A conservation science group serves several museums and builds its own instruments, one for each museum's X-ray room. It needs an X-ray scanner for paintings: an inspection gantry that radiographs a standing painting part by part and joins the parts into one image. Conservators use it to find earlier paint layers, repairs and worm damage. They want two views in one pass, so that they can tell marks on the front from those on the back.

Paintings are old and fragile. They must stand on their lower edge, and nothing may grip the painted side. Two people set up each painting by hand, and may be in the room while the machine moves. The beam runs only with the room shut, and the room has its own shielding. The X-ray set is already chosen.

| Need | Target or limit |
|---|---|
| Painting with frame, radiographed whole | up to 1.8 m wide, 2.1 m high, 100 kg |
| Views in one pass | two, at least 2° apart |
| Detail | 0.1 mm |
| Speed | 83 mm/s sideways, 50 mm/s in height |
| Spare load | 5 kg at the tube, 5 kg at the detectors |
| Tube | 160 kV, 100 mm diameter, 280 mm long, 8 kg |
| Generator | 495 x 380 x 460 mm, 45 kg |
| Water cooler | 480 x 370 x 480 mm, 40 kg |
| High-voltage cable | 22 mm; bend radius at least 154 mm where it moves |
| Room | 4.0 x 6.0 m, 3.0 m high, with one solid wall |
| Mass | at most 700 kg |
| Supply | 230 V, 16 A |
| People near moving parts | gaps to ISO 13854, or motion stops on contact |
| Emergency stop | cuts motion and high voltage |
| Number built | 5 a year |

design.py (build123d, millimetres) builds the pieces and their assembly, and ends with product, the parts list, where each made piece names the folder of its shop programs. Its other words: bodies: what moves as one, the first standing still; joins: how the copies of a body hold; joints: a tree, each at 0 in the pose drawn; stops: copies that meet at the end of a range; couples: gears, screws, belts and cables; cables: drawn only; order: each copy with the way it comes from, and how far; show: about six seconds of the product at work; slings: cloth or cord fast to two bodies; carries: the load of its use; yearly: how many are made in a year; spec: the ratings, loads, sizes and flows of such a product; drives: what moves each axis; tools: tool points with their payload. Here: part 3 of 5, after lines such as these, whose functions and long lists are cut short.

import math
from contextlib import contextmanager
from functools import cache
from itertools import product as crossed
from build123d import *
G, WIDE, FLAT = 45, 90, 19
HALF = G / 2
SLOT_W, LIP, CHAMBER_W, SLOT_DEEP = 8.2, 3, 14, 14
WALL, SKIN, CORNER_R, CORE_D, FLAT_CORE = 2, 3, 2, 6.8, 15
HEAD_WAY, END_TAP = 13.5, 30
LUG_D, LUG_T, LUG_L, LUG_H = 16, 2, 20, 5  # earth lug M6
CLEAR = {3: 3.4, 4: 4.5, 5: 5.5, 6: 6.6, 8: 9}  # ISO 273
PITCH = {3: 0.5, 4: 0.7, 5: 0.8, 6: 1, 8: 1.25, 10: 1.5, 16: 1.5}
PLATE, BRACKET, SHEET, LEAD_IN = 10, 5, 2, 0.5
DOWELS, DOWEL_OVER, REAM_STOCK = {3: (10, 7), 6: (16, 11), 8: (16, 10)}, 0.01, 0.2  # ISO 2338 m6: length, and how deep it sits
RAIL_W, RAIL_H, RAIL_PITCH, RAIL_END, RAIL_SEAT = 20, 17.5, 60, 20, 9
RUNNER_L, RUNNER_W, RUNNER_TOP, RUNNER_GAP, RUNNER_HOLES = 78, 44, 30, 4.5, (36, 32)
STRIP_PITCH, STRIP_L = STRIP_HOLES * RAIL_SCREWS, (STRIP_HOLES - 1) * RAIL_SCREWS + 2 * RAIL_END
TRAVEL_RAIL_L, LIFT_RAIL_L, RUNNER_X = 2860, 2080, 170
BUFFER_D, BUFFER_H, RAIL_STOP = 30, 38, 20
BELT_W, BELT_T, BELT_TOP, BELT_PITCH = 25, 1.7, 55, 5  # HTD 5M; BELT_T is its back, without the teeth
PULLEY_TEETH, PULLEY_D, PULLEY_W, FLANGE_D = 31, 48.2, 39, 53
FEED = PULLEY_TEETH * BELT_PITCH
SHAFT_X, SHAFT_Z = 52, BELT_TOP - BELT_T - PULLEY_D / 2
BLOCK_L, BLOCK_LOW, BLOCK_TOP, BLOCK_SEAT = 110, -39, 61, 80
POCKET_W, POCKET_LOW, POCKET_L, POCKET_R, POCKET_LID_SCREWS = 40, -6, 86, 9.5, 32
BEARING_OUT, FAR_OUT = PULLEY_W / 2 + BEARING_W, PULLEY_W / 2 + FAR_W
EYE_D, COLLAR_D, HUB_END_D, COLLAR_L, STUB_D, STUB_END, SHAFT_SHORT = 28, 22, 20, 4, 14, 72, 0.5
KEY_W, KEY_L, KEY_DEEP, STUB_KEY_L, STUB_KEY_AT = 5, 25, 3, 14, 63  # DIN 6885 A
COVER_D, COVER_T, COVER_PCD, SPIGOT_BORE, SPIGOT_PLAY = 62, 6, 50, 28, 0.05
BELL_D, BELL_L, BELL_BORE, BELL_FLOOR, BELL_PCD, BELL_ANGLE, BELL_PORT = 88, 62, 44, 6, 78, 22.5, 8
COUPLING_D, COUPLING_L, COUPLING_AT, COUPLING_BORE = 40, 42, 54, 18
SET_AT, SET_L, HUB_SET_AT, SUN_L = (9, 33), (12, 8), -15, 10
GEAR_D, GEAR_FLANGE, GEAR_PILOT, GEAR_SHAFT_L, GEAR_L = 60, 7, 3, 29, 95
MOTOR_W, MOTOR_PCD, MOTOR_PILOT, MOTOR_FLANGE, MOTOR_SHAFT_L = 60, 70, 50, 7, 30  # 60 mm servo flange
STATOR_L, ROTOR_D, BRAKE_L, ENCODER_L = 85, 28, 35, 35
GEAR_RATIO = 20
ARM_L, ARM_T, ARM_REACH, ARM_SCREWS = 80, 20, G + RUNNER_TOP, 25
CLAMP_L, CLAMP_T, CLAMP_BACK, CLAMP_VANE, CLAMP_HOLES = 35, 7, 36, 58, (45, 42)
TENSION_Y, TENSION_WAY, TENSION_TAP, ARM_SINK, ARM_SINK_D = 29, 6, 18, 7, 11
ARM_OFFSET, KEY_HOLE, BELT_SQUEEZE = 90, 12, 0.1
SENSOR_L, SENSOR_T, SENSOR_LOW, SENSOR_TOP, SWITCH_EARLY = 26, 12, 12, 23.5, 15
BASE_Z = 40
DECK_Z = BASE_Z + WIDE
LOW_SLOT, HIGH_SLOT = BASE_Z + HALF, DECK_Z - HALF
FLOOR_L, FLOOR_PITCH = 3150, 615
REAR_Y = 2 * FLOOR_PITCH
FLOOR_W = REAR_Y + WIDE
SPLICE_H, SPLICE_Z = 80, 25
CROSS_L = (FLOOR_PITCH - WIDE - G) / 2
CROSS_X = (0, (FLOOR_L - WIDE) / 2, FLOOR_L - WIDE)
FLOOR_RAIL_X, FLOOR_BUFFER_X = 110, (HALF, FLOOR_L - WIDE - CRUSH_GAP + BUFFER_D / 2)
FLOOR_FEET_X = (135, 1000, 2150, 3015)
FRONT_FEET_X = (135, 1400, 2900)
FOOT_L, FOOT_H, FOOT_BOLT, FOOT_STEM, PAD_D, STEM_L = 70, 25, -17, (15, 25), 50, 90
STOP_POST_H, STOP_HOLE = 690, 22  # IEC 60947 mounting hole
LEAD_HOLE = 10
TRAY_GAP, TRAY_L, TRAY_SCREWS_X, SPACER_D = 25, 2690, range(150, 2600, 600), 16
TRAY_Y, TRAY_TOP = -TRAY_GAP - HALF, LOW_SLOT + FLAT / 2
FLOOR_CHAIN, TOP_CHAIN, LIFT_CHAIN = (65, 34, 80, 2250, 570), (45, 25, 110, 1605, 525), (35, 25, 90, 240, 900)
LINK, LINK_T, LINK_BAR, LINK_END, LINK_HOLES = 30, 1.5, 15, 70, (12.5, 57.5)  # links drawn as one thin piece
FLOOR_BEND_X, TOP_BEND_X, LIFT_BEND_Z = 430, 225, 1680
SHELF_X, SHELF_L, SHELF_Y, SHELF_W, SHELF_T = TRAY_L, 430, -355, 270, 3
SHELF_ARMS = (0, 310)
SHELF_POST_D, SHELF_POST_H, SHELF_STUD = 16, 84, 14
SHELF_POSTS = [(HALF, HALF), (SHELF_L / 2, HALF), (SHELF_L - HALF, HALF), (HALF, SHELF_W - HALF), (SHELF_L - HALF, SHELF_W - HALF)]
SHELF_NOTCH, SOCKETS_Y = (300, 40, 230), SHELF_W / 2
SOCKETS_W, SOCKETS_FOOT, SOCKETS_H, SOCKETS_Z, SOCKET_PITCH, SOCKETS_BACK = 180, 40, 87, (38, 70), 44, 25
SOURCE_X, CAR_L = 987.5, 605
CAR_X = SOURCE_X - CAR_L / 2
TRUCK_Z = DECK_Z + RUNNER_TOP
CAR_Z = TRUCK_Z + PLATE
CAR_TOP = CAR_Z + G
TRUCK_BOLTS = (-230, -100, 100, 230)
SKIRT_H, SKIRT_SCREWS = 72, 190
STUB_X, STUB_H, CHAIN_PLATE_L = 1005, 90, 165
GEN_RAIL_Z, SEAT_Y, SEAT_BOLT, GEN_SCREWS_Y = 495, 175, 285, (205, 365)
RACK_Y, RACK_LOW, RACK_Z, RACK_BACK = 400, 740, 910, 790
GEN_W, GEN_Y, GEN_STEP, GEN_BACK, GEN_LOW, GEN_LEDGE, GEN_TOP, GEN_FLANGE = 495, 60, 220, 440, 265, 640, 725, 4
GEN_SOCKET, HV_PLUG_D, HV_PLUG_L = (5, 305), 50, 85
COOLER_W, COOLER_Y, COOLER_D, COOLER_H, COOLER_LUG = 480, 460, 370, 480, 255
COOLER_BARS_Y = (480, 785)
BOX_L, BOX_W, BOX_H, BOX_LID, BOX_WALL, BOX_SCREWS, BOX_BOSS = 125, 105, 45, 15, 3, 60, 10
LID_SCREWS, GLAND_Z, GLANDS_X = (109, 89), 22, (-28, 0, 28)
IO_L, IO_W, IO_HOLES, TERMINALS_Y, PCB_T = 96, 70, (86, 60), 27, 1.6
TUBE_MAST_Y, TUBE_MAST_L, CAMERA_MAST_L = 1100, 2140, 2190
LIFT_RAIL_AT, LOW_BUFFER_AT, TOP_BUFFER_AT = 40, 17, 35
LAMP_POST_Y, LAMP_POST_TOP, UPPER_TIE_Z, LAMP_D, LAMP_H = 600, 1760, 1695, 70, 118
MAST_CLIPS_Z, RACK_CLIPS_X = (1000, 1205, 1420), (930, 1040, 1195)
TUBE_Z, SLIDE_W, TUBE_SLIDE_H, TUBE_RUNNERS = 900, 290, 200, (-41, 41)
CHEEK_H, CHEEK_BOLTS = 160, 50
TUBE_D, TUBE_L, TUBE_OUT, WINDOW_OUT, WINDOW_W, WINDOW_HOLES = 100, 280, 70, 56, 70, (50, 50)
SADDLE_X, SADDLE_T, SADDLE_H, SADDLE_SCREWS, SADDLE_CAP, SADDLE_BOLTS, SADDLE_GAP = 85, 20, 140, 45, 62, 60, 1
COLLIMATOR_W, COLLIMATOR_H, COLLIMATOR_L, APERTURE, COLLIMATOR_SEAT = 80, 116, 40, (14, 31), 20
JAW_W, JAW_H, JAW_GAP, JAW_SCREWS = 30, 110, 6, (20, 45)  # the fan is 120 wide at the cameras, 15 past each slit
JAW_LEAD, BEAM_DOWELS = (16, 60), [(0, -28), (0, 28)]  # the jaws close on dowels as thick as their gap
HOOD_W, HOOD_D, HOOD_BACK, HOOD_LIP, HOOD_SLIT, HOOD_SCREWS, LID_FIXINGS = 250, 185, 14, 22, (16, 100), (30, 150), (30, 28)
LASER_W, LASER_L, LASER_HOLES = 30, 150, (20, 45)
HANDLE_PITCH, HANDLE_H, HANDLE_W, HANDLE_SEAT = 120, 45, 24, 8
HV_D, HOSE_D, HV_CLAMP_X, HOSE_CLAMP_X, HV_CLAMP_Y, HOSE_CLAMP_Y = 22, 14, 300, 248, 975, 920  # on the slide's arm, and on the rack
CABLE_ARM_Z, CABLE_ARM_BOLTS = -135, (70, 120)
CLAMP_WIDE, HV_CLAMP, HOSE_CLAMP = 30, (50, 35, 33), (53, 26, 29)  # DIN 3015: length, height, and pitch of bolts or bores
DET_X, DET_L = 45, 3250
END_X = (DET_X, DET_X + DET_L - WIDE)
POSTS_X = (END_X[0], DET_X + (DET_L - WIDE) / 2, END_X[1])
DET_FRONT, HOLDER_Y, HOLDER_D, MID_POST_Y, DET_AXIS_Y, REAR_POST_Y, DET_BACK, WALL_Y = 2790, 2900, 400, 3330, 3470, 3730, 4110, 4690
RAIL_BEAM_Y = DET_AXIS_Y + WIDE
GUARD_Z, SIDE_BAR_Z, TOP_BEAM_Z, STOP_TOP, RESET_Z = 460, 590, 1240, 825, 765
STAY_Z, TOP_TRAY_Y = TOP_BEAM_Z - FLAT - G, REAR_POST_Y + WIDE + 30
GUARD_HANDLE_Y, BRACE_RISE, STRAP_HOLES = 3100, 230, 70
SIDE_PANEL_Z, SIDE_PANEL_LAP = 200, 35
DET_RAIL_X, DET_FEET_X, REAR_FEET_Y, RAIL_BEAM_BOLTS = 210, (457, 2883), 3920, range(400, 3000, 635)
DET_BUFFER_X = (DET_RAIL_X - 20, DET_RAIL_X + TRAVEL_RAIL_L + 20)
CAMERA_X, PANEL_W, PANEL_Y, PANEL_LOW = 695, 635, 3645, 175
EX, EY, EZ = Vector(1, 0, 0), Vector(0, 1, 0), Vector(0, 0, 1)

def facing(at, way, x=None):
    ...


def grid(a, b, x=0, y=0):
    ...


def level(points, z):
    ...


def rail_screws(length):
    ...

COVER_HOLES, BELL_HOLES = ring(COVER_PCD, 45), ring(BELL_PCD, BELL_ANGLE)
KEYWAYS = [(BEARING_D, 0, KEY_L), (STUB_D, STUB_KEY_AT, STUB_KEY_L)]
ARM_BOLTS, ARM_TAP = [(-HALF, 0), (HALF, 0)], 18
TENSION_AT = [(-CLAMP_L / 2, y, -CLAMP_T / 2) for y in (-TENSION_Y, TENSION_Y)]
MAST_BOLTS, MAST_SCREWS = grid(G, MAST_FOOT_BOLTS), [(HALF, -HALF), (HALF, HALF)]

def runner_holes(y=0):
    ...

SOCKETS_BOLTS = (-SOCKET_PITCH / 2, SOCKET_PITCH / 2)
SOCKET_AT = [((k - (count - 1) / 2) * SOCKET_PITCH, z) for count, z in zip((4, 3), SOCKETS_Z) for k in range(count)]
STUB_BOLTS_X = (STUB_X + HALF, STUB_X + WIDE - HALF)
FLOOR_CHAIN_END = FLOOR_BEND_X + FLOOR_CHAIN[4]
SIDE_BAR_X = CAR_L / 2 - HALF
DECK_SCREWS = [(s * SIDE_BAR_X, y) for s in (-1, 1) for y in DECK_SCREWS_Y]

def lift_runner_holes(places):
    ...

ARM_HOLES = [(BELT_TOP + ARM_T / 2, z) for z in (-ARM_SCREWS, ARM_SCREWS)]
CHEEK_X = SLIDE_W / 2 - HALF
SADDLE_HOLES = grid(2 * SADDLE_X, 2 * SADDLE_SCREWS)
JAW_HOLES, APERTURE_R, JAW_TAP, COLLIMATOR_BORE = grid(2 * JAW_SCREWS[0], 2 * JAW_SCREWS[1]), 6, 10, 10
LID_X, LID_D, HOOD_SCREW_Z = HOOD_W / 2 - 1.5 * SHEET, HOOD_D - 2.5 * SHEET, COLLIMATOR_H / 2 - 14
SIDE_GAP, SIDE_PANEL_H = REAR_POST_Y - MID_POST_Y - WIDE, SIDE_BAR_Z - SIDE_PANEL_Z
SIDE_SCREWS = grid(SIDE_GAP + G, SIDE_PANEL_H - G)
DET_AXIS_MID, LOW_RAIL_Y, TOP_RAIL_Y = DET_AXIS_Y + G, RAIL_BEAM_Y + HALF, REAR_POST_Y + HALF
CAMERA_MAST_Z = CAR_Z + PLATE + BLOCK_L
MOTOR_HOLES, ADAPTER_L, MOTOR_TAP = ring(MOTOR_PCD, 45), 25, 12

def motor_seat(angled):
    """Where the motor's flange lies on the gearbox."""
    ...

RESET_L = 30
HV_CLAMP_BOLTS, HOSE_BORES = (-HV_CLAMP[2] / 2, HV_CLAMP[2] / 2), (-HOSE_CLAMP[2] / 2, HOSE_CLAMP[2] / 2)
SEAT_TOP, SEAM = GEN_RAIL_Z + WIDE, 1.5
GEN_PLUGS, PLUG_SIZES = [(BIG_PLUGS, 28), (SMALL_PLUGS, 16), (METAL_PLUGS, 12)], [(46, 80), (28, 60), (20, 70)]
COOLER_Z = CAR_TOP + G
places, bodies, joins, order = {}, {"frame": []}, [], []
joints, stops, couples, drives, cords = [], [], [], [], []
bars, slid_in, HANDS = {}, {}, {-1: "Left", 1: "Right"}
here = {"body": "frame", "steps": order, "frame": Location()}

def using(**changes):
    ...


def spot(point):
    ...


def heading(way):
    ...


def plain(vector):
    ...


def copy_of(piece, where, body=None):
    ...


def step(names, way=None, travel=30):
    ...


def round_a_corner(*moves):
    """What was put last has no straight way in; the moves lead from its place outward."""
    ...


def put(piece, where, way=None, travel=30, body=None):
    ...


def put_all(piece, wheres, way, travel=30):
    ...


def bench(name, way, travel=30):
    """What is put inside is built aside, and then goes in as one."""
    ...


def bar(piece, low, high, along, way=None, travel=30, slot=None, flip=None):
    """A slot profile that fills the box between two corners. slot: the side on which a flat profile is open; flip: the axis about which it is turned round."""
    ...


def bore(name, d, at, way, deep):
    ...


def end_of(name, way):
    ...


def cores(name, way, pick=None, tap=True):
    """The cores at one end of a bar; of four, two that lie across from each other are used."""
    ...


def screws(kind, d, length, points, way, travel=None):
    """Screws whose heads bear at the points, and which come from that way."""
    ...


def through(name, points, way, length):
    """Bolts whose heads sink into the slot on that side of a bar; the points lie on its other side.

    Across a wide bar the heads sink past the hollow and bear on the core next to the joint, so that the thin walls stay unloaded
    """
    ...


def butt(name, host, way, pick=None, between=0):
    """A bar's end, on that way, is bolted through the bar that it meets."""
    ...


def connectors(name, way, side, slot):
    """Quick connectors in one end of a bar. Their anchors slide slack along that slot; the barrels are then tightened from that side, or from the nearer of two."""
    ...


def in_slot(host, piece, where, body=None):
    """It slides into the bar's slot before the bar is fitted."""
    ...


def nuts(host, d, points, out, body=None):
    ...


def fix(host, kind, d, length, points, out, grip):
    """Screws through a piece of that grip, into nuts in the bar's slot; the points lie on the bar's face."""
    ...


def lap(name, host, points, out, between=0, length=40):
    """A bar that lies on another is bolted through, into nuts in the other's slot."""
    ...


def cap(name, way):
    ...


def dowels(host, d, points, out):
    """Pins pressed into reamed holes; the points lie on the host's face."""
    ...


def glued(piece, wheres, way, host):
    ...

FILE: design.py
def cable_clamps(host, cable_at, hoses_at, out, along):
    """Block clamps that take the pull of the high-voltage cable and of the two hoses."""
    put("Cable clamp", facing(cable_at, out, along), out)
    fix(host, "Cap", 6, 45, [cable_at + along * x for x in HV_CLAMP_BOLTS], out, HV_CLAMP[1])
    put("Hose clamp", facing(hoses_at, out, along), out)
    fix(host, "Cap", 8, 35, [hoses_at], out, HOSE_CLAMP[1])
    return cable_at + out * (HV_CLAMP[1] / 2), [hoses_at + out * (HOSE_CLAMP[1] / 2) + along * x for x in HOSE_BORES]


def clips(host, points, out):
    for name in put_all("Cable clip", [facing(p, out, bars[host][2]) for p in points], out, 10):
        joins.append([name, host, "clamp"])


def buffers(host, points, out):
    """Stop pins in rubber sleeves."""
    pins = put_all("Stop pin", [facing(p, out) for p in points], out, 20)
    fix(host, "Sunk", 8, 50, points, out, BUFFER_H)
    sleeves = put_all("Buffer", [facing(p, out) for p in points], out, G)
    joins.extend([sleeve, pin, "press"] for sleeve, pin in zip(sleeves, pins))
    return sleeves


def earth(host, at, out, toward):
    """An earth stud, whose toothed washer bites through the anodising. It gives the way of the wire's end."""
    put("Earth lug", facing(at, out, toward), out)
    if host:
        nuts(host, 6, [at], out)
    screws("Button", 6, 12, [Vector(at) + out * LUG_T], out)
    return [Vector(at) + out * (LUG_H / 2) + toward * reach for reach in (LUG_L + HALF, LUG_L)]


def handle(host, at, out, along):
    put("Handle", facing(at, out, along), out)
    feet = [Vector(at) + along * (s * HANDLE_PITCH / 2) for s in (-1, 1)]
    if host:
        nuts(host, 6, feet, out)
    screws("Cap", 6, 20 if host else 16, [p + out * HANDLE_SEAT for p in feet], out, 60)


def foot(host, at, out):
    """A levelling foot on its block, in the lower slot of a beam."""
    along = EZ.cross(out)
    stem = Vector(at) + along * FOOT_STEM[0] + out * FOOT_STEM[1] - EZ * LOW_SLOT
    with bench("foot", out, 10):
        put("Foot block", facing(at, out, along))
        put("Levelling foot", Pos(stem), -EZ, 50)
        put("Lock nut M10", Pos(stem + EZ * (LOW_SLOT + FOOT_H / 2)), EZ)
    fix(host, "Cap", 8, 55, [Vector(at) + along * FOOT_BOLT], out, G)


def guide(host, kind, length, start, along, out, runners, body):
    """A rail on its nut strips, and its runner blocks at those distances from its start. A screw past the last strip has a nut of its own."""
    with using(frame=here["frame"] * facing(start, out, along)):
        strips = range(0, length - STRIP_L + 1, STRIP_PITCH)
        for x in strips:
            in_slot(host, "Nut strip", Pos(x, 0, -LIP))
        nuts(host, 5, [(x, 0, 0) for x in rail_screws(length) if x > strips[-1] + STRIP_L], EZ)
        put(f"{kind} rail", Location(), EZ, 20)
        screws("Cap", 5, 20, [(x, 0, RAIL_SEAT) for x in rail_screws(length)], EZ, 35)
        step([copy_of("Runner", Pos(x, 0, 0), body) for x in runners], -EX, max(runners) + RUNNER_L)


def hinge(name, body, at, axis):
    joints.append({"name": name, "type": "hinge", "on": body, "moves": name, "at": plain(spot(at)), "axis": plain(heading(axis))})


def pulley_head(axis, beam, length, s, driven):
    """A pulley block with its bearings, shaft and pulley, at the start (s = -1) or the end of an axis' beam."""
    x, body, turning = length * (s > 0), here["body"], f"{axis} {'pulley' if driven else 'idler'}"
    centre = Vector(x + s * SHAFT_X, 0, SHAFT_Z)
    on_axis = facing(centre, EY, EX)

    def bearing(kind, y, way):
        outer, inner = copy_of(f"{kind} outer ring", on_axis * Pos(0, 0, y), body), copy_of(f"{kind} inner ring", on_axis * Pos(0, 0, y), turning)
        step([outer, inner], way, 2 * G + 20)
        return inner

    # Only the inner rings are tight. The near one is pressed on at the bench; the end screw and its washer draw the shaft into the far one.
    with bench("pulley head", EX * s):
        put(f"{HANDS[s]} block", Pos(x, 0, 0))
        far = bearing("Far bearing", -FAR_OUT, EY)
        pulley = put("Pulley", on_axis, EZ, BLOCK_TOP + PLATE, turning)
        with bench("shaft", EY, 2 * G):
            axle = put("Drive shaft" if driven else "Idler shaft", on_axis, body=turning)
            near = bearing("Bearing", PULLEY_W / 2, -EY)
            for d, z, key in KEYWAYS * driven:
                joins.append([put(f"Key 5x{key}", on_axis * facing((d / 2 - KEY_DEEP, 0, z), EX, EZ), EX, 10, turning), axle, "press"])
        with using(body=turning):
            put("Shaft washer", on_axis * Pos(0, 0, -FAR_OUT - WASHER_T), -EY)
            joins.append([*screws("Cap", 6, 16, [centre - EY * (FAR_OUT + WASHER_T)], -EY, 40), axle, "glue"])  # threadlocker
        if not driven:
            put("Bearing cover", on_axis * Pos(0, 0, G), EY)
            screws("Cap", 5, 16, [centre + Vector(u, G + COVER_T, v) for u, v in COVER_HOLES], EY)
    joins.extend([inner, axle, "press"] for inner in (far, near))
    bolts = [Vector(x, y, -HALF) for y in (-HALF, HALF)]
    for p in bolts:
        bore(beam, "M8", spot(p), heading(EX * -s), END_TAP)
    screws("Cap", 8, 100, [p + EX * (s * BLOCK_SEAT) for p in bolts], EX * s, 135)
    hinge(turning, body, centre, EY)
    return {"pulley": pulley, "shaft": axle, "centre": centre, "side": s}


WASHER_T = 2


def belt_axis(axis, beam, length, drive_end):
    ends = {s: pulley_head(axis, beam, length, s, s == drive_end) for s in (-1, 1)}
    return {"name": axis, "frame": here["frame"], "body": here["body"], "length": length, "drive": ends[drive_end], "idler": ends[-drive_end]}


switches_on = {}


def limit_switches(host, xs, side):
    for x in xs:
        at = Vector(x, side * G, HALF)
        switches_on.setdefault(host, []).append(spot(at + EY * (side * SENSOR_T / 2)))
        put("Limit switch", facing(at, EY * side, EX * -side), EY * side, 10)
        fix(host, "Cap", 5, 25, [at], EY * side, SENSOR_T)


def belt_grip(x, vane, way=None):
    """The arm that takes the belt's pull to a carriage, with the two toothed clamps under it."""
    with bench("belt grip", way):
        put("Belt arm", Pos(x, 0, BELT_TOP))
        with using(frame=here["frame"] * Pos(x, 0, BELT_TOP) * Rot(0, 0, 0 if vane > 0 else 180)):
            for piece, s in (("Belt clamp", 1), ("Belt tensioner", -1)):
                put(piece, Pos(s * CLAMP_HOLES[0] / 2, 0, 0), -EZ, 10)
            screws("Cap", 4, 55, [Vector(p) - EX * (CLAMP_HOLES[0] / 2) for p in TENSION_AT], -EX)
            put_all("Washer M5", [Pos(p) for p in level(grid(*CLAMP_HOLES), ARM_T - ARM_SINK)], EZ)
            screws("Cap", 5, 20, level(grid(*CLAMP_HOLES), ARM_T - ARM_SINK + 1), EZ, 40)


def set_screw(name, hub, z, length, body):
    where = hub * facing((0, -STUB_D / 2 - length, z), -EY)
    joins.append([put(f"Set screw M5x{length}", where, (where * Pos(EZ)).position - where.position, G, body), name, "glue"])  # threadlocker


def power(axis, belt, grip_x, moving, sense, motor_way=None):
    """Belt, coupling, gearbox and servo motor of an axis; a lift has an angle gearbox that points along motor_way, and a brake."""
    name, head, lift = axis["name"], axis["drive"], motor_way is not None
    kind, turning, rotor = "Lift" if lift else "Travel", f"{name} pulley", f"{name} rotor"
    with using(frame=axis["frame"], body=axis["body"]):
        loop = copy_of(belt, Pos(axis["length"] / 2, 0, SHAFT_Z))
        here["steps"].append({"put": [loop], "in_place": "threaded"})  # its ends go into the clamps, whose screws are tightened only now
        for x in (-BLOCK_L / 2, axis["length"] + BLOCK_L / 2):
            put("Pulley lid", Pos(x, 0, BLOCK_TOP), EZ, 10)
            screws("Button", 4, 8, [(x, y, BLOCK_TOP + SHEET) for y in (-POCKET_LID_SCREWS, POCKET_LID_SCREWS)], EZ)
        on_axis = facing(head["centre"], EY, EX)
        room = WIDE if lift else 4 * WIDE
        put("Coupling bell", on_axis * Pos(0, 0, G), EY, room)
        hub = on_axis * Pos(0, 0, COUPLING_AT)
        flange = facing(head["centre"] + EY * (G + BELL_L), EY, motor_way if lift else EX)
        seat = flange * motor_seat(lift)
        out = motor_way if lift else EY
        with bench("gear motor", EY, room):
            case, output, sun = copy_of(f"{kind} gearbox", flange), copy_of(f"{kind} output", on_axis * Pos(0, 0, G + BELL_L), turning), copy_of(f"{kind} input", seat, rotor)
            step([case, output, sun])
            stator, core = copy_of(f"{kind} stator", seat), copy_of(f"{kind} rotor", seat, rotor)
            brake = [copy_of("Lift brake", seat * Pos(0, 0, STATOR_L))] if lift else []
            step([stator, core, *brake, copy_of(f"{kind} encoder", seat * Pos(0, 0, STATOR_L + BRAKE_L * lift))], out, 40)
            screws("Cap", 5, 16, [(seat * Pos(u, v, MOTOR_FLANGE)).position for u, v in MOTOR_HOLES], out, STATOR_L + BRAKE_L + ENCODER_L + 20)
            set_screw(sun, seat, HUB_SET_AT, SET_L[1], rotor)
            coupling = put("Coupling", hub, -EY, 30, turning)
            set_screw(coupling, hub, SET_AT[1], SET_L[0], turning)
        set_screw(coupling, hub, SET_AT[0], SET_L[0], turning)
        screws("Cap", 5, 80, [head["centre"] + Vector(u, G + BELL_L + GEAR_FLANGE, v) for u, v in BELL_HOLES], EY)
        hinge(rotor, axis["body"], seat.position, out)
        run, s = BELT_TOP - BELT_T / 2, head["side"]
        along = plain(heading(EX * s))
        cords.append({"d": 1, "finish": "black rubber", "through": [[moving, plain(spot((grip_x, 0, run))), along], [axis["body"], plain(spot((head["centre"].X - s * 20, 0, run))), along], [turning, plain(spot((head["centre"].X, 0, run))), along]]})
        axis["plugs"] = [spot((seat * Pos(0, -MOTOR_W / 2 - 12, STATOR_L - 20)).position), spot((seat * Pos(0, -MOTOR_W / 2 - 10, STATOR_L + BRAKE_L * lift + ENCODER_L / 2)).position)]
    couples.extend([
        {"follows": turning, "drive": name, "ratio": sense * 360 / FEED, "cable": True},
        {"follows": f"{name} idler", "drive": turning, "between": [axis["idler"]["pulley"], head["pulley"]], "belt": loop},
        {"follows": rotor, "drive": turning, "ratio": GEAR_RATIO, "between": [sun, output], "unit": True}])
    drives.append({"joint": name, "by": [stator, core], "rated": RATED_PULL, "peak": PEAK_PULL, "speed": 50 if lift else 83, "brake": lift})


# Belt pull in N. The motor's 0.64 N m gives 11.5 N m at the pulley, after the gearbox's losses; the drivers hold the peak to 16 N m.
# The motor's own peak, three times its rating, gives 34 N m and 1400 N, which coupling and belt still bear.
RATED_PULL, PEAK_PULL = 465, 650


def slide(name, on, moves, at, axis, ends, **more):
    """ends: each end of the range, with the two copies that meet there."""
    joints.append({"name": name, "type": "slide", "on": on, "moves": moves, "at": plain(at), "axis": plain(axis), "range": [e[0] for e in ends], **more})
    stops.extend({"joint": name, "at": e[0], "between": list(e[1:])} for e in ends)


def stop_button(post, lead_at, out):
    """A stop button on a post; its lead leaves the post's hollow through a grommet."""
    top = end_of(post, EZ)
    bore(post, LEAD_HOLE, lead_at, -out, SKIN + 1)
    put("Post grommet", facing(lead_at, out), out, 15)
    with bench("stop button", EZ, 60):
        put("Stop plate", Pos(top))
        put("Stop button", Pos(top + EZ * SHELF_T), EZ, 60)
        put("Panel nut", facing(top, -EZ), -EZ, 60)
    screws("Cap", 8, 25, [p + EZ * SHELF_T for p in cores(post, EZ)], EZ)


def sockets(host, at, under, kinds):
    """The panel at which a unit's cables end, with a socket of each of those kinds."""
    at = Vector(at)
    points = [at + Vector(SOCKETS_BACK, y, z) for y, z in SOCKET_AT]
    with bench("socket panel", EZ):
        put("Socket bracket", facing(at, -EY, EX))
        for kind, p in zip(kinds, points):
            put(f"{kind} socket", facing(p, EX, EZ), EX)
            put("Socket nut", facing(p - EX * SHEET, -EX, EY), -EX)
    fix(host, "Button", 6, 16 if under else 12, [at + Vector(0, y, -under) for y in SOCKETS_BOLTS], EZ, under + SHEET)
    step([copy_of(f"{kind} plug", facing(p, EX, EZ)) for kind, p in zip(kinds, points)], EX)
    return points


def junction_box(at, out, along, board, fasten, spare):
    """The box in which a carriage's switches and edges meet on a board. spare: the holes on its -y side that no cable takes."""
    with using(frame=facing(at, out, along)):
        with bench("junction box", EZ):
            put("Junction box", Location())
            for s in (-1, 1):
                step([copy_of("Blanking plug" if s < 0 and x in spare else "Cable gland", facing((x, s * BOX_W / 2, GLAND_Z), EY * s)) for x in GLANDS_X], EY * s, 15)
                inside = [copy_of("Gland nut", facing((x, s * (BOX_W / 2 - BOX_WALL), GLAND_Z), EY * -s, EZ)) for x in GLANDS_X]
                here["steps"].append({"put": inside, "path": [plain(heading(EY * (-s * 8))), plain(heading(EZ * BOX_H))]})
        fasten([(s * BOX_SCREWS / 2, 0, 0) for s in (-1, 1)])
        put(board, Pos(0, 0, BOX_WALL + BOX_BOSS), EZ, BOX_H)
        screws("Button", 3, 10, level(grid(*IO_HOLES), BOX_WALL + BOX_BOSS + PCB_T), EZ, BOX_H)
        put("Box lid", Pos(0, 0, BOX_H), EZ)
        screws("Cap", 4, 16, level(grid(*LID_SCREWS), BOX_H + 8), EZ)


def chain_end(host, points, out, body):
    with using(body=body):
        if host:
            fix(host, "Button", 5, 12, points, out, LINK_T)
        else:
            screws("Button", 5, 12, [Vector(p) + out * LINK_T for p in points], out)


def mast(name, beam, length, drive_end, slide_body, runners, ties, switches):
    """A mast on the bench, in its axis' frame. Heights are measured from the foot of its beam."""
    up = -drive_end
    at = lambda height: height if up > 0 else length - height
    with using(frame=Location()):
        arms = ties()
    axis = belt_axis(name, beam, length, drive_end)
    top = LIFT_RAIL_AT + LIFT_RAIL_L
    guide(beam, "Lift", LIFT_RAIL_L, (at(top), -G, -HALF), EX * -up, -EY, [top - r for r in runners], slide_body)
    axis["low"] = buffers(beam, [(at(LOW_BUFFER_AT), -G, z) for z in (-HALF, HALF)], -EY)[0]
    past_rail = length - TOP_BUFFER_AT - BUFFER_D / 2 > top
    axis["high"] = buffers(beam, [(at(length - TOP_BUFFER_AT), -G, z) for z in (HALF, -HALF)[:1 + past_rail]], -EY)[0]
    limit_switches(beam, [at(h) for h in switches], 1)
    base = spot((at(-BLOCK_L - PLATE), 0, 0))
    with using(frame=Pos(base)):
        put("Mast foot", Location(), -EZ)
        screws("Sunk", 8, 25, level(MAST_SCREWS, 0), -EZ)
    return axis, arms


# ---------------------------------------------------------------- floor frame
AXIS_Y, AXIS_Z = FLOOR_PITCH + G, BASE_Z + G
SOURCE_RANGE = (FLOOR_BUFFER_X[0] + BUFFER_D / 2 - CAR_X, FLOOR_BUFFER_X[1] - BUFFER_D / 2 - CAR_X - CAR_L)
FLOOR_AXIS, SOURCE_GRIP = Pos(0, AXIS_Y, AXIS_Z), SOURCE_X + ARM_OFFSET

floor_axis_beam = bar("Floor axis beam", (0, FLOOR_PITCH, BASE_Z), (FLOOR_L, FLOOR_PITCH + WIDE, DECK_Z), EX)
outer_cross = {-1: [], 1: []}

for x in (CROSS_X[1], CROSS_X[0], CROSS_X[2]):
    for s in (-1, 1):
        def span(a, b):
            return sorted((AXIS_Y + s * a, AXIS_Y + s * b))
        side = s if x == CROSS_X[1] else 1 if x else -1
        y0, y1 = span(G, G + CROSS_L)
        with bench("cross bar", EX * side, (FLOOR_L - x if side > 0 else x + WIDE) + 20):
            inner = bar("Cross bar", (x, y0, BASE_Z), (x + WIDE, y1, BASE_Z + G), EY)
            connectors(inner, EY, EZ, EZ if s > 0 else EX)
            connectors(inner, -EY, EZ, EX if s > 0 else EZ)
        y0, y1 = span(G + CROSS_L, WIDE + CROSS_L)
        splice = bar("Splice", (x, y0, SPLICE_Z), (x + WIDE, y1, SPLICE_Z + SPLICE_H), EZ, EZ, SPLICE_H)
        y0, y1 = span(WIDE + CROSS_L, WIDE + 2 * CROSS_L)
        with bench("cross bar", EZ, SPLICE_H):
            outer_cross[s].append(bar("Outer cross bar", (x, y0, BASE_Z), (x + WIDE, y1, BASE_Z + G), EY, flip=s < 0 and EZ))
            connectors(outer_cross[s][-1], EY * -s, EZ, EZ)
        cap(splice, EZ)

with bench("front beam", -EY):
    front_beam = bar("Front floor beam", (0, 0, BASE_Z), (FLOOR_L, WIDE, DECK_Z), EX)
    shelf_arms = [bar("Shelf arm", (SHELF_X + x, SHELF_Y + G, BASE_Z), (SHELF_X + x + G, 0, BASE_Z + G), EY, -EY) for x in SHELF_ARMS]
    for arm in shelf_arms:
        butt(arm, front_beam, EY)
rear_beam = bar("Rear floor beam", (0, REAR_Y, BASE_Z), (FLOOR_L, FLOOR_W, DECK_Z), EX, EY)
for s, beam in ((-1, front_beam), (1, rear_beam)):
    for cross in outer_cross[s]:
        butt(cross, beam, EY * s)
for x in FLOOR_FEET_X:
    foot(rear_beam, (x, REAR_Y, LOW_SLOT), -EY)
for x in FRONT_FEET_X:
    foot(front_beam, (x, WIDE, LOW_SLOT), EY)
foot(floor_axis_beam, (FLOOR_FEET_X[0], FLOOR_PITCH + WIDE, LOW_SLOT), EY)
foot(floor_axis_beam, (FLOOR_FEET_X[-1], FLOOR_PITCH, LOW_SLOT), -EY)

with bench("stop post", EX, WIDE + 20):
    stop_post = bar("Stop post", (FLOOR_L - WIDE, REAR_Y, DECK_Z), (FLOOR_L, FLOOR_W, DECK_Z + STOP_POST_H), EZ)
    connectors(stop_post, -EZ, EX, EX)
stop_button(stop_post, Vector(FLOOR_L, REAR_Y + G, DECK_Z + G), EX)

floor_buffers = []
for beam, rail_y, buffer_y in ((front_beam, HALF, WIDE - HALF), (rear_beam, FLOOR_W - HALF, REAR_Y + HALF)):
    guide(beam, "Travel", TRAVEL_RAIL_L, (FLOOR_RAIL_X, rail_y, DECK_Z), EX, EZ, [SOURCE_X + x - FLOOR_RAIL_X for x in (-RUNNER_X, RUNNER_X)], "source carriage")
    rail_ends = [(x, rail_y, DECK_Z) for x in (FLOOR_RAIL_X - RAIL_STOP / 2, FLOOR_RAIL_X + TRAVEL_RAIL_L + RAIL_STOP / 2)]
    put_all("Rail stop", [Pos(p) for p in rail_ends], EZ)
    fix(beam, "Cap", 6, 30, rail_ends, EZ, RAIL_STOP)
    floor_buffers += buffers(beam, [(x, buffer_y, DECK_Z) for x in FLOOR_BUFFER_X], EZ)
    cap(beam, -EX)
    cap(beam, EX)
with using(frame=FLOOR_AXIS):
    source_travel = belt_axis("source travel", floor_axis_beam, FLOOR_L, 1)
    limit_switches(floor_axis_beam, [SOURCE_GRIP + SOURCE_RANGE[0] - ARM_L / 2 + SWITCH_EARLY, SOURCE_GRIP + SOURCE_RANGE[1] + ARM_L / 2 - SWITCH_EARLY], -1)

tray_points = [Vector(x, 0, LOW_SLOT) for x in TRAY_SCREWS_X]
put_all("Tray spacer", [facing(p, -EY) for p in tray_points], -EY)
tray = bar("Chain tray", (0, TRAY_Y - HALF, TRAY_TOP - FLAT), (TRAY_L, TRAY_Y + HALF, TRAY_TOP), EX, -EY, WIDE + SHELF_W, slot=EZ)
for p in tray_points:
    bore(tray, CLEAR[6], p - EY * (TRAY_GAP + G), EY, G)
fix(front_beam, "Cap", 6, 80, tray_points, -EY, TRAY_GAP + G)
cap(tray, -EX)
floor_earth = earth(front_beam, (SHELF_X + 2 * WIDE, 0, HIGH_SLOT), -EY, EX)

shelf_front = bar("Shelf bar", (SHELF_X, SHELF_Y, BASE_Z), (SHELF_X + SHELF_L, SHELF_Y + G, BASE_Z + G), EX, -EY)
for arm in shelf_arms:
    butt(arm, shelf_front, -EY)
cap(shelf_front, -EX)
cap(shelf_front, EX)
foot(shelf_front, (SHELF_X + SHELF_L / 2, SHELF_Y, LOW_SLOT), -EY)
with using(frame=Pos(SHELF_X, SHELF_Y, BASE_Z + G)):
    with bench("shelf", EZ):
        put("Shelf floor", Location())
        put("Shelf post", Pos(*SHELF_POSTS[4], SHELF_T), EZ)
        put("Nut M6", facing((*SHELF_POSTS[4], 0), -EZ), -EZ)
    nuts(shelf_front, 6, level(SHELF_POSTS[:3], 0), EZ)
    nuts(shelf_arms[0], 6, level(SHELF_POSTS[3:4], 0), EZ)
    put_all("Shelf post", [Pos(p) for p in level(SHELF_POSTS[:4], SHELF_T)], EZ)
floor_sockets = sockets(shelf_arms[1], (SHELF_X + SHELF_ARMS[1] + HALF, SHELF_Y + SOCKETS_Y, BASE_Z + G + SHELF_T), SHELF_T,
                        ("Mains", "Lift motor", "Control", "Travel motor", "Lift encoder", "Network", "Travel encoder"))
with using(frame=Pos(SHELF_X, SHELF_Y, BASE_Z + G + SHELF_T + SHELF_POST_H)):
    put("Shelf top", Location(), EZ)
    screws("Button", 6, 12, level(SHELF_POSTS, SHELF_T), EZ)

# ---------------------------------------------------------------- source carriage
CAR_SIDES = (CAR_X, CAR_X + CAR_L - G)
TUBE_MAST_Z, RACK_TOP = CAR_TOP + PLATE + BLOCK_L, RACK_Z + G
TUBE_RANGE = (TUBE_MAST_Z + LOW_BUFFER_AT + BUFFER_D / 2 - TUBE_Z + TUBE_SLIDE_H / 2, TUBE_MAST_Z + TUBE_MAST_L - TOP_BUFFER_AT - BUFFER_D / 2 - TUBE_Z - TUBE_SLIDE_H / 2)
TUBE_AXIS = facing((SOURCE_X, TUBE_MAST_Y + G, TUBE_MAST_Z), EX, EZ)
CHAIN_TOP, SOURCE_BOX = TRAY_TOP + 2 * FLOOR_CHAIN[2], Vector(CAR_X, RACK_Y + HALF - BOX_SCREWS / 2, GEN_RAIL_Z + HALF)
SOURCE_EARTH = Vector(STUB_X + WIDE + HALF, WIDE - HALF, CAR_TOP)

with using(body="source carriage"):
    trucks = [Pos(SOURCE_X, HALF, TRUCK_Z), Pos(SOURCE_X, FLOOR_W - HALF, TRUCK_Z) * Rot(0, 0, 180)]
    floor_trucks = put_all("Floor truck", trucks, EZ)
    screws("Sunk", 5, 16, [(truck * Pos(p)).position for truck in trucks for p in level(runner_holes(), PLATE)], EZ)

    with bench("source carriage", EZ, 60):
        front_bar = bar("Carriage end bar", (CAR_X, 0, CAR_Z), (CAR_X + CAR_L, WIDE, CAR_TOP), EX)
        spine = bar("Carriage spine", (SOURCE_X - G, WIDE, CAR_Z), (SOURCE_X + G, REAR_Y, CAR_TOP), EY, EY)
        side_bars = []
        for s, x in zip((-1, 1), CAR_SIDES):
            with bench("side bar", EY):
                side_bars.append(bar("Carriage side bar", (x, WIDE, CAR_Z), (x + G, REAR_Y, CAR_TOP), EY))
                put("Carriage safety edge", facing((SOURCE_X + s * CAR_L / 2, WIDE, CAR_Z + HALF), EY, EX * s), EY, REAR_Y)
        rear_bar = bar("Carriage end bar", (CAR_X, REAR_Y, CAR_Z), (CAR_X + CAR_L, FLOOR_W, CAR_TOP), EX, EY, WIDE + 10, flip=EZ)
        for name in (spine, *side_bars):
            butt(name, front_bar, -EY)
            butt(name, rear_bar, EY)
        with bench("belt bracket", -EZ):
            put("Belt bracket", Pos(SOURCE_X, AXIS_Y, TRUCK_Z))
            with using(frame=FLOOR_AXIS):
                belt_grip(SOURCE_GRIP, -1, -EZ)
            screws("Sunk", 8, 25, [(SOURCE_GRIP + x, AXIS_Y, CAR_Z) for x, _ in ARM_BOLTS], EZ)
        through(spine, [(SOURCE_X + x, AXIS_Y, CAR_Z) for x, _ in ARM_BOLTS], EZ, 40)
        rack_posts, gen_rails, seats = [], [], []
        for s, x, side_bar in zip((-1, 1), CAR_SIDES, side_bars):
            with bench("front post", EX * s, G + 20):
                post = bar("Carriage post", (x, 0, CAR_TOP), (x + G, G, GEN_RAIL_Z), EZ)
                connectors(post, -EZ, -EY, EX)
            rack_posts.append(bar(f"{HANDS[s]} rack post", (x, RACK_Y, CAR_TOP), (x + G, RACK_Y + G, RACK_Z), EZ, EZ))
            butt(rack_posts[-1], side_bar, -EZ)
            gen_rails.append(bar("Generator rail", (x, 0, GEN_RAIL_Z), (x + G, RACK_Y, GEN_RAIL_Z + G), EY, -EY, RACK_Y))
            butt(post, gen_rails[-1], EZ)
            butt(gen_rails[-1], rack_posts[-1], EY)
            seats.append(bar("Generator seat", (x, SEAT_Y, GEN_RAIL_Z + G), (x + G, RACK_Y, SEAT_TOP), EY, -EY, RACK_Y))
            lap(seats[-1], gen_rails[-1], [(x + HALF, SEAT_BOLT, GEN_RAIL_Z + G)], EZ)
            cap(gen_rails[-1], -EY)
            cap(seats[-1], -EY)
        low_bar = bar("Rack tie", (CAR_X + G, RACK_Y, RACK_LOW), (CAR_X + CAR_L - G, RACK_Y + G, RACK_LOW + G), EX, EY, G + 10)
        rack_bar = bar("Rack bar", (CAR_X, RACK_Y, RACK_Z), (CAR_X + CAR_L, RACK_Y + G, RACK_TOP), EX, EZ)
        for s, post in zip((-1, 1), rack_posts):
            butt(low_bar, post, EX * s)
            butt(post, rack_bar, EZ)
            cap(rack_bar, EX * s)
        # What hangs on nuts in the front bar and the posts is fastened before the carriage is lifted
        put("Skirt", facing((SOURCE_X, 0, CAR_Z + HALF), -EY, EX), -EY, 10)
        fix(front_bar, "Button", 5, 12, [(SOURCE_X + s * SKIRT_SCREWS, 0, CAR_Z + HALF) for s in (-1, 1)], -EY, SHEET)
        stub = bar("Chain stub", (STUB_X, -SHEET - G, CHAIN_TOP - BRACKET - STUB_H), (STUB_X + WIDE, -SHEET, CHAIN_TOP - BRACKET), EZ, -EY)
        lap(stub, front_bar, [(x, 0, CAR_Z + HALF) for x in STUB_BOLTS_X], -EY, SHEET, 45)
        put("Chain plate", Pos(STUB_X, -SHEET, CHAIN_TOP - BRACKET), EZ)
        screws("Cap", 8, 25, [p + EZ * BRACKET for p in cores(stub, EZ)], EZ)
        junction_box(SOURCE_BOX, -EX, EY, "Interlock board", lambda points: [fix(host, "Button", 5, 16, [p], EZ, BOX_WALL) for host, p in zip((gen_rails[0], rack_posts[0]), points)], GLANDS_X[2:])
    # The earth stud's nut slides in from the bar's end, before the truck's bolts and the caps shut its slot
    put("Slot nut M6", facing(SOURCE_EARTH - EZ * LIP, EZ, EX), EX, CAR_L / 2)
    source_earth = earth(None, SOURCE_EARTH, EZ, -EY)
    cap(front_bar, -EX)
    cap(front_bar, EX)
    for end_bar, truck in zip((front_bar, rear_bar), trucks):
        through(end_bar, [(truck * Pos(x, G, PLATE)).position for x in TRUCK_BOLTS], EZ, 40)

    cooler_bars = [bar("Cooler bar", (CAR_X, y, CAR_TOP), (CAR_X + CAR_L, y + G, COOLER_Z), EX, EZ) for y in COOLER_BARS_Y]
    for name, y in zip(cooler_bars, COOLER_BARS_Y):
        for s, side_bar in zip((-1, 1), side_bars):
            lap(name, side_bar, [(SOURCE_X + s * SIDE_BAR_X, y + HALF, CAR_TOP)], EZ)
            cap(name, EX * s)
    put("Deck", Pos(SOURCE_X, 0, CAR_TOP), EZ)
    for s, side_bar in zip((-1, 1), side_bars):
        fix(side_bar, "Button", 5, 12, [(SOURCE_X + x, y, CAR_TOP) for x, y in DECK_SCREWS if x * s > 0], EZ, SHEET)

    def tube_ties():
        names = []
        for piece, y, z in (("Lower mast tie", RACK_Y + G, RACK_Z), ("Upper mast tie", LAMP_POST_Y + G, UPPER_TIE_Z)):
            with bench("mast tie", EZ, TUBE_MAST_Z + TUBE_MAST_L - z + 20):
                names.append(bar(piece, (SOURCE_X - G, y, z), (SOURCE_X, TUBE_MAST_Y, z + G), EY))
                connectors(names[-1], EY, EZ, EZ)
        return names

    with bench("tube mast", EZ, 100):
        tube_mast = bar("Tube mast", (SOURCE_X - G, TUBE_MAST_Y, TUBE_MAST_Z), (SOURCE_X + G, TUBE_MAST_Y + WIDE, TUBE_MAST_Z + TUBE_MAST_L), EZ)
        with using(frame=TUBE_AXIS):
            height = TUBE_Z - TUBE_MAST_Z
            tube_lift, (lower_tie, upper_tie) = mast("tube lift", tube_mast, TUBE_MAST_L, -1, "tube slide", [height + z for z in TUBE_RUNNERS], tube_ties,
                                                     [height + TUBE_RANGE[0] - ARM_L / 2 + SWITCH_EARLY, height + TUBE_RANGE[1] + ARM_L / 2 - SWITCH_EARLY])
    fix(spine, "Cap", 8, 20, [(SOURCE_X + x, TUBE_MAST_Y + G + y, CAR_TOP) for x, y in MAST_BOLTS], EZ, PLATE)
    butt(lower_tie, rack_bar, -EY)
    lamp_post = bar("Lamp post", (SOURCE_X - G, LAMP_POST_Y, RACK_TOP), (SOURCE_X, LAMP_POST_Y + G, LAMP_POST_TOP), EZ, -EX, G + 10)
    butt(lamp_post, lower_tie, -EZ)
    butt(upper_tie, lamp_post, -EY)
    put("Signal lamp", Pos(cores(lamp_post, EZ)[0]), EZ)
    ARM_X = CAR_SIDES[1] - G
    rack_arm = bar("Rack arm", (ARM_X, RACK_Y + G, RACK_Z), (ARM_X + G, RACK_BACK, RACK_TOP), EY, EZ, G + 10)
    butt(rack_arm, rack_bar, -EY)
    rack_back = bar("Rack back bar", (SOURCE_X, RACK_BACK - G, RACK_Z), (ARM_X, RACK_BACK, RACK_TOP), EX, EZ, G + 10)
    butt(rack_back, lower_tie, -EX)
    butt(rack_back, rack_arm, EX)
    cap(rack_arm, EY)
    rack_cable, rack_hoses = cable_clamps(lower_tie, *(Vector(SOURCE_X - HALF, y, RACK_TOP) for y in (HV_CLAMP_Y, HOSE_CLAMP_Y)), EZ, EY)
    clips(tube_mast, [(SOURCE_X - HALF, TUBE_MAST_Y, z) for z in MAST_CLIPS_Z], -EY)
    clips(rack_bar, [(x, RACK_Y, RACK_Z + HALF) for x in RACK_CLIPS_X], -EY)
    clips(rack_posts[1], [(CAR_SIDES[1] + HALF, RACK_Y, z) for z in (RACK_LOW + G, RACK_Z - G)], -EY)

# ---------------------------------------------------------------- tube slide
TUBE_PLATE_Y = TUBE_MAST_Y + WIDE + RUNNER_TOP
TUBE_Y = TUBE_PLATE_Y + PLATE + TUBE_OUT
TUBE_FRAME = facing((SOURCE_X, TUBE_Y, TUBE_Z), EY, EX)

with using(body="tube slide"):
    with bench("tube slide", EY, 150):
        with using(frame=facing((SOURCE_X, TUBE_PLATE_Y + PLATE, TUBE_Z), -EY, EX)):
            tube_plate = put("Tube slide", Location())
        with using(frame=TUBE_AXIS):
            belt_grip(TUBE_Z - TUBE_MAST_Z, 1, EY)
        screws("Sunk", 6, 25, [(SOURCE_X + x, TUBE_PLATE_Y + PLATE, TUBE_Z + z) for x, z in ARM_HOLES], EY)
        for s in (-1, 1):
            x = SOURCE_X + s * CHEEK_X
            cheek = bar("Slide cheek", (x - HALF, TUBE_PLATE_Y - G, TUBE_Z - CHEEK_H / 2), (x + HALF, TUBE_PLATE_Y, TUBE_Z + CHEEK_H / 2), EZ, -EY)
            through(cheek, [(x, TUBE_PLATE_Y, TUBE_Z + z) for z in (-CHEEK_BOLTS, CHEEK_BOLTS)], -EY, 40)
            handle(cheek, (x + s * HALF, TUBE_PLATE_Y - HALF, TUBE_Z), EX * s, EZ)
            cap(cheek, EZ)
            cap(cheek, -EZ)  # no sawn end lies open beside the handle
        saddle_places = [facing((SOURCE_X + s * SADDLE_X, TUBE_Y, TUBE_Z), EX, EY) for s in (-1, 1)]
        saddles = []
        for s, where in zip((-1, 1), saddle_places):
            with bench("saddle", EY):
                saddles.append(put("Tube saddle", where))
                dowels(saddles[-1], 6, [(SOURCE_X + s * SADDLE_X, TUBE_Y - TUBE_D / 2, TUBE_Z)], EY)
        screws("Cap", 6, 25, [(SOURCE_X + x, TUBE_PLATE_Y, TUBE_Z + z) for x, z in SADDLE_HOLES], -EY)
    screws("Sunk", 5, 16, [(SOURCE_X + x, TUBE_PLATE_Y + PLATE, TUBE_Z + z) for x, z in lift_runner_holes(TUBE_RUNNERS)], EY)
    arm_corner = Vector(SOURCE_X, TUBE_PLATE_Y + PLATE, TUBE_Z + CABLE_ARM_Z)
    cable_arm = bar("Cable arm", arm_corner + EX * G, arm_corner + Vector(HV_CLAMP_X + HV_CLAMP[0] / 2, G, G), EX, EY)
    through(cable_arm, [arm_corner + Vector(x, 0, HALF) for x in CABLE_ARM_BOLTS], EY, 40)
    cap(cable_arm, EX)
    slide_cable, slide_hoses = cable_clamps(cable_arm, *(arm_corner + Vector(x, G, HALF) for x in (HV_CLAMP_X, HOSE_CLAMP_X)), EY, EX)
    tube = put("X-ray tube", TUBE_FRAME, EY, 100)
    saddle_caps = put_all("Saddle cap", saddle_places, EY, 80)
    screws("Cap", 6, 80, [(SOURCE_X + x, TUBE_Y + SADDLE_CAP, TUBE_Z + z) for x, z in grid(2 * SADDLE_X, 2 * SADDLE_BOLTS)], EY)
    joins.extend([name, tube, "clamp"] for name in saddles + saddle_caps)
    put("High-voltage plug", facing((SOURCE_X + TUBE_L / 2, TUBE_Y, TUBE_Z), EX), EX)
    LASER_AT = Vector(SOURCE_X - SADDLE_X, TUBE_Y - TUBE_OUT, TUBE_Z + SADDLE_H / 2)
    put("Line laser", Pos(LASER_AT), EZ)
    screws("Cap", 4, 16, [LASER_AT + Vector(0, y, 8) for y in LASER_HOLES], EZ, 45)
    with using(frame=TUBE_FRAME * Pos(0, 0, WINDOW_OUT)):
        with bench("collimator", EZ):
            collimator = put("Collimator", Location())
            dowels(collimator, JAW_GAP, level(BEAM_DOWELS[:1], 0), -EZ)
            # The diamond pin's lands stand across the line of the two pins: it sets the slit's angle, and leaves their distance free
            joins.append([put("Diamond pin 6x16", facing((*BEAM_DOWELS[1], DOWELS[6][1]), -EZ, EX), -EZ, DOWELS[6][0]), collimator, "press"])
            dowels(collimator, JAW_GAP, level(BEAM_DOWELS, COLLIMATOR_L), EZ)
        screws("Cap", 5, 30, level(grid(*WINDOW_HOLES), COLLIMATOR_SEAT), EZ, 60)
        for turn in (0, 180):
            with bench("jaw", EZ):
                where = Pos(0, 0, COLLIMATOR_L) * Rot(0, 0, turn)
                glued("Jaw lead", [where * Pos((JAW_GAP + JAW_LEAD[0]) / 2, 0, BRACKET)], EZ, put("Jaw", where))
        screws("Cap", 4, 12, level(JAW_HOLES, COLLIMATOR_L + BRACKET), EZ)
    HOOD_Y = TUBE_Y + WINDOW_OUT + HOOD_BACK
    for s in (-1, 1):
        top = TUBE_Z + s * (COLLIMATOR_H / 2 - SHEET)
        with bench("hood lid", EY, HOOD_D):
            lid = put("Hood lid", facing((SOURCE_X, HOOD_Y + LID_D / 2, top), EY * -s, EX))
            for side in (-1, 1):
                wall = [facing((SOURCE_X + side * (LID_X - SHEET / 2), HOOD_Y + y, TUBE_Z + s * HOOD_SCREW_Z), EX * -side) for y in HOOD_SCREWS]
                joins.extend([name, lid, "press"] for name in put_all("Clinch nut M4", wall, EX * -side, 10))
        screws("Button", 4, 8, [(SOURCE_X + x * LID_FIXINGS[0], TUBE_Y + WINDOW_OUT + LID_FIXINGS[1], top + s * SHEET) for x in (-1, 1)], EZ * s)
    put("Hood", Pos(SOURCE_X, HOOD_Y, TUBE_Z), EY, HOOD_D + 10)
    for s in (-1, 1):
        screws("Button", 4, 8, [(SOURCE_X + s * HOOD_W / 2, HOOD_Y + y, TUBE_Z + z * HOOD_SCREW_Z) for y in HOOD_SCREWS for z in (-1, 1)], EX * s)

power(source_travel, "Floor belt", SOURCE_GRIP, "source carriage", 1)
power(tube_lift, "Tube belt", TUBE_Z - TUBE_MAST_Z, "tube slide", 1, EZ)

with using(body="source carriage"):
    put("Cooler", Pos(SOURCE_X, 0, 0), -EX, CAR_L)
    for (name, y), s in crossed(zip(cooler_bars, COOLER_BARS_Y), (-1, 1)):
        fix(name, "Cap", 8, 16, [(SOURCE_X + s * COOLER_LUG, y + HALF, COOLER_Z)], EZ, GEN_FLANGE)
        round_a_corner(EZ * 20, EX * (s * 2 * WIDE))
    put("Generator", Pos(SOURCE_X, 0, 0), -EY, GEN_BACK + 100)
    for s, seat in zip((-1, 1), seats):
        fix(seat, "Cap", 8, 16, [(SOURCE_X + s * SIDE_BAR_X, y, SEAT_TOP) for y in GEN_SCREWS_Y], EZ, GEN_FLANGE)
    for piece, (points, _) in zip(("Power plug", "Signal plug", "Data plug"), GEN_PLUGS):
        put_all(piece, [Pos(SOURCE_X + x, y, GEN_LEDGE) for x, y in points], EZ)
    put("High-voltage plug", Pos(SOURCE_X + GEN_SOCKET[0], GEN_SOCKET[1], GEN_TOP), EZ)

floor_chain = put("Floor chain", facing((FLOOR_BEND_X, TRAY_Y, TRAY_TOP + FLOOR_CHAIN[1] / 2 + FLOOR_CHAIN[2]), -EY, EX), -EY, SHELF_W + WIDE)
chain_end(tray, [(FLOOR_BEND_X + FLOOR_CHAIN[3] - x, TRAY_Y, TRAY_TOP) for x in LINK_HOLES], EZ, "frame")
chain_end(None, [(FLOOR_CHAIN_END - x, TRAY_Y, CHAIN_TOP) for x in LINK_HOLES], EZ, "source carriage")

slide("source travel", "frame", "source carriage", (SOURCE_X, AXIS_Y, TRUCK_Z), EX, [(end, floor_trucks[0], name) for end, name in zip(SOURCE_RANGE, floor_buffers)])
slide("tube lift", "source carriage", "tube slide", (SOURCE_X, TUBE_PLATE_Y, TUBE_Z), EZ, [(end, tube_plate, tube_lift[name]) for end, name in zip(TUBE_RANGE, ("low", "high"))])

# ---------------------------------------------------------------- detector frame
DET_END, TOP_DECK = DET_X + DET_L, TOP_BEAM_Z + WIDE
DET_AXIS = Pos(DET_X, DET_AXIS_MID, AXIS_Z)
CAMERA_RANGE = (DET_BUFFER_X[0] + BUFFER_D / 2 + PANEL_W / 2 - CAMERA_X, DET_BUFFER_X[1] - BUFFER_D / 2 - PANEL_W / 2 - CAMERA_X)
GRIP_X = CAMERA_X + ARM_OFFSET - DET_X

det_axis_beam = bar("Detector axis beam", (DET_X, DET_AXIS_Y, BASE_Z), (DET_END, RAIL_BEAM_Y, DECK_Z), EX, EY)
front_bases = [bar("Front base bar", (x, DET_FRONT, BASE_Z), (x + WIDE, DET_AXIS_Y, DECK_Z), EY, -EY, flip=x > DET_X and EY) for x in END_X]
for base, pick in zip(front_bases, ((1, 2), (0, 3))):
    butt(base, det_axis_beam, EY, pick)
holder_beams = [bar("Holder beam", (END_X[0] + WIDE, y, BASE_Z), (END_X[1], y + WIDE, DECK_Z), EX, EZ, WIDE + 10) for y in (HOLDER_Y, HOLDER_Y + HOLDER_D - WIDE)]
for beam in holder_beams:
    for s, base, pick in zip((-1, 1), front_bases, ((0, 3), (1, 2))):
        butt(beam, base, EX * s, pick)
with bench("rail beam", EY):
    rail_beam = bar("Rail beam", (DET_X, RAIL_BEAM_Y, BASE_Z), (DET_END, RAIL_BEAM_Y + G, DECK_Z), EX)
    rear_bases = [bar("Rear base bar", (x, RAIL_BEAM_Y + G, BASE_Z), (x + WIDE, DET_BACK, DECK_Z), EY, EY) for x in POSTS_X]
    for base in rear_bases:
        butt(base, rail_beam, -EY)
lap(rail_beam, det_axis_beam, [(x, RAIL_BEAM_Y, z) for x in RAIL_BEAM_BOLTS for z in (LOW_SLOT, HIGH_SLOT) if not POSTS_X[1] - G < x < POSTS_X[1] + WIDE + G], EY)
cap(rail_beam, -EX)
cap(rail_beam, EX)
for x in DET_FEET_X:
    foot(holder_beams[0], (x, HOLDER_Y + WIDE, LOW_SLOT), EY)
    foot(det_axis_beam, (x, DET_AXIS_Y, LOW_SLOT), -EY)
for beam, y in ((holder_beams[1], HOLDER_Y + HOLDER_D - WIDE), (det_axis_beam, DET_AXIS_Y)):
    foot(beam, (DET_X + DET_L / 2, y, LOW_SLOT), -EY)
for base, x, out in zip(rear_bases, (POSTS_X[0] + WIDE, POSTS_X[1] + WIDE, POSTS_X[2]), (EX, EX, -EX)):
    foot(base, (x, REAR_FEET_Y, LOW_SLOT), out)
det_sockets = sockets(rear_bases[2], (END_X[1] + HALF, REAR_POST_Y - SOCKETS_W / 2 - SHEET, DECK_Z), 0,
                      ("Network", "Lift motor", "Control", "Travel motor", "Network", "Lift encoder", "Travel encoder"))
det_earth = earth(rear_bases[2], (END_X[1], REAR_POST_Y + HALF, HIGH_SLOT), -EX, -EY)


def post_on(piece, x, y, top, way, travel):
    with bench("post", way, travel):
        name = bar(piece, (x, y, DECK_Z), (x + WIDE, y + WIDE, top), EZ)
        connectors(name, -EZ, EX, EY)
    return name


rear_posts = [post_on("Rear post", x, REAR_POST_Y, TOP_BEAM_Z, EY, DET_BACK - REAR_POST_Y + 20) for x in POSTS_X]
guard_posts = []
for s, x, base, rear_base, rear_post in zip((-1, 1), END_X, front_bases, rear_bases[::2], rear_posts[::2]):
    mid_post = post_on(*(("Detector stop post", x, MID_POST_Y, STOP_TOP) if s < 0 else ("Middle post", x, MID_POST_Y, SIDE_BAR_Z + WIDE)), -EY, MID_POST_Y + WIDE - DET_FRONT + 20)
    side_bar = bar("Side bar", (x, MID_POST_Y + WIDE, SIDE_BAR_Z), (x + WIDE, REAR_POST_Y, SIDE_BAR_Z + WIDE), EY, EX * s, WIDE + 10)
    butt(side_bar, mid_post, -EY)
    butt(side_bar, rear_post, EY)
    pair = [post_on("Guard post", x, y, GUARD_Z, -EY, y + WIDE - DET_FRONT + 20) for y in (MID_POST_Y - WIDE, DET_FRONT)]
    guard_posts.append(pair[0])
    guard = bar("Guard bar", (x, DET_FRONT, GUARD_Z), (x + WIDE, MID_POST_Y, GUARD_Z + WIDE), EY, -EY, MID_POST_Y - DET_FRONT)
    butt(pair[0], guard, EZ, (0, 2))
    butt(pair[1], guard, EZ)
    butt(guard, mid_post, EY)
    handle(guard, (x + HALF, GUARD_HANDLE_Y, GUARD_Z + WIDE), EZ, EY)
    cap(guard, -EY)
    cap(base, -EY)
    if s < 0:
        stop_button(mid_post, Vector(x + G, MID_POST_Y + WIDE, DECK_Z + G), EY)
        RESET_AT = Vector(x + G, MID_POST_Y, RESET_Z)
        bore(mid_post, "M16", RESET_AT, EY, SKIN + 3 * PITCH[16])
        put("Reset button", facing(RESET_AT, -EY), -EY, RESET_L + 10)
    else:
        cap(mid_post, EZ)
    panel_place = facing((x + G - s * G, MID_POST_Y + WIDE + SIDE_GAP / 2, SIDE_PANEL_Z + SIDE_PANEL_H / 2), EX * -s, EY)
    with using(frame=panel_place):
        put("Side panel", Location(), EZ)
        for host, side in ((mid_post, -1), (rear_post, 1)):
            fix(host, "Button", 5, 12, [(u, v, 0) for u, v in SIDE_SCREWS if u * side > 0], EZ, SHEET)
    corner, low = Vector(x + WIDE - HALF, REAR_POST_Y + WIDE, DECK_Z), STRAP_HOLES - HALF
    brace_place = facing(corner + Vector(0, BRACE_RISE / 2, BRACE_RISE / 2), Vector(0, -1, 1).normalized(), Vector(0, 1, 1).normalized())
    brace = put("Brace", brace_place, EX, G + 10)
    bars[brace] = (corner, corner + Vector(0, BRACE_RISE, BRACE_RISE), Vector(0, -1, 1).normalized(), brace_place)
    for host, on_brace, toward in ((rear_base, Vector(HALF, BRACE_RISE - low, low), -EZ), (rear_post, Vector(HALF, low, BRACE_RISE - low), -EY)):
        put("Brace strap", facing(corner + on_brace + toward * (STRAP_HOLES / 2), EX, toward), EX)
        fix(brace, "Cap", 8, 16, [corner + on_brace], EX, BRACKET)
        fix(host, "Cap", 8, 16, [corner + on_brace + toward * STRAP_HOLES], EX, BRACKET)

top_beam = bar("Top beam", (DET_X, REAR_POST_Y, TOP_BEAM_Z), (DET_END, REAR_POST_Y + WIDE, TOP_DECK), EX, EZ)
stays = []
for x, post, base, pick in zip(POSTS_X, rear_posts, rear_bases, (None, (1, 3), None)):
    butt(post, top_beam, EZ, pick)
    cap(base, EY)
    stay = bar("Wall stay", (x, REAR_POST_Y + WIDE, STAY_Z), (x + WIDE, WALL_Y, STAY_Z + G), EY, EY)
    stays.append(stay)
    butt(stay, post, -EY)
    put("Wall plate", facing((x + G, WALL_Y + PLATE, STAY_Z + HALF), -EY, EX), EY)
    screws("Sunk", 8, 25, [p + EY * PLATE for p in cores(stay, EY)], EY)
top_tray = bar("Top tray", (DET_X, TOP_TRAY_Y, STAY_Z + G), (DET_END, TOP_TRAY_Y + G, TOP_BEAM_Z), EX, EZ, slot=EZ)
for x, stay in zip(POSTS_X, stays):
    lap(top_tray, stay, [(x + HALF, TOP_TRAY_Y + HALF, STAY_Z + G)], EZ, length=16)
cap(top_tray, -EX)
cap(top_tray, EX)
det_buffers = []
for beam, y, z in ((rail_beam, LOW_RAIL_Y, DECK_Z), (top_beam, TOP_RAIL_Y, TOP_DECK)):
    guide(beam, "Travel", TRAVEL_RAIL_L, (DET_RAIL_X, y, z), EX, EZ, [CAMERA_X + x - DET_RAIL_X for x in (-RUNNER_X, RUNNER_X)], "camera carriage")
    det_buffers += buffers(beam, [(x, y, z) for x in DET_BUFFER_X], EZ)
cap(top_beam, -EX)
cap(top_beam, EX)
with using(frame=DET_AXIS):
    camera_travel = belt_axis("camera travel", det_axis_beam, DET_L, 1)
    limit_switches(det_axis_beam, [GRIP_X + CAMERA_RANGE[0] - ARM_L / 2 + SWITCH_EARLY, GRIP_X + CAMERA_RANGE[1] + ARM_L / 2 - SWITCH_EARLY], -1)

# ---------------------------------------------------------------- camera carriage
CAMERA_AXIS = facing((CAMERA_X, DET_AXIS_MID, CAMERA_MAST_Z + CAMERA_MAST_L), EX, -EZ)
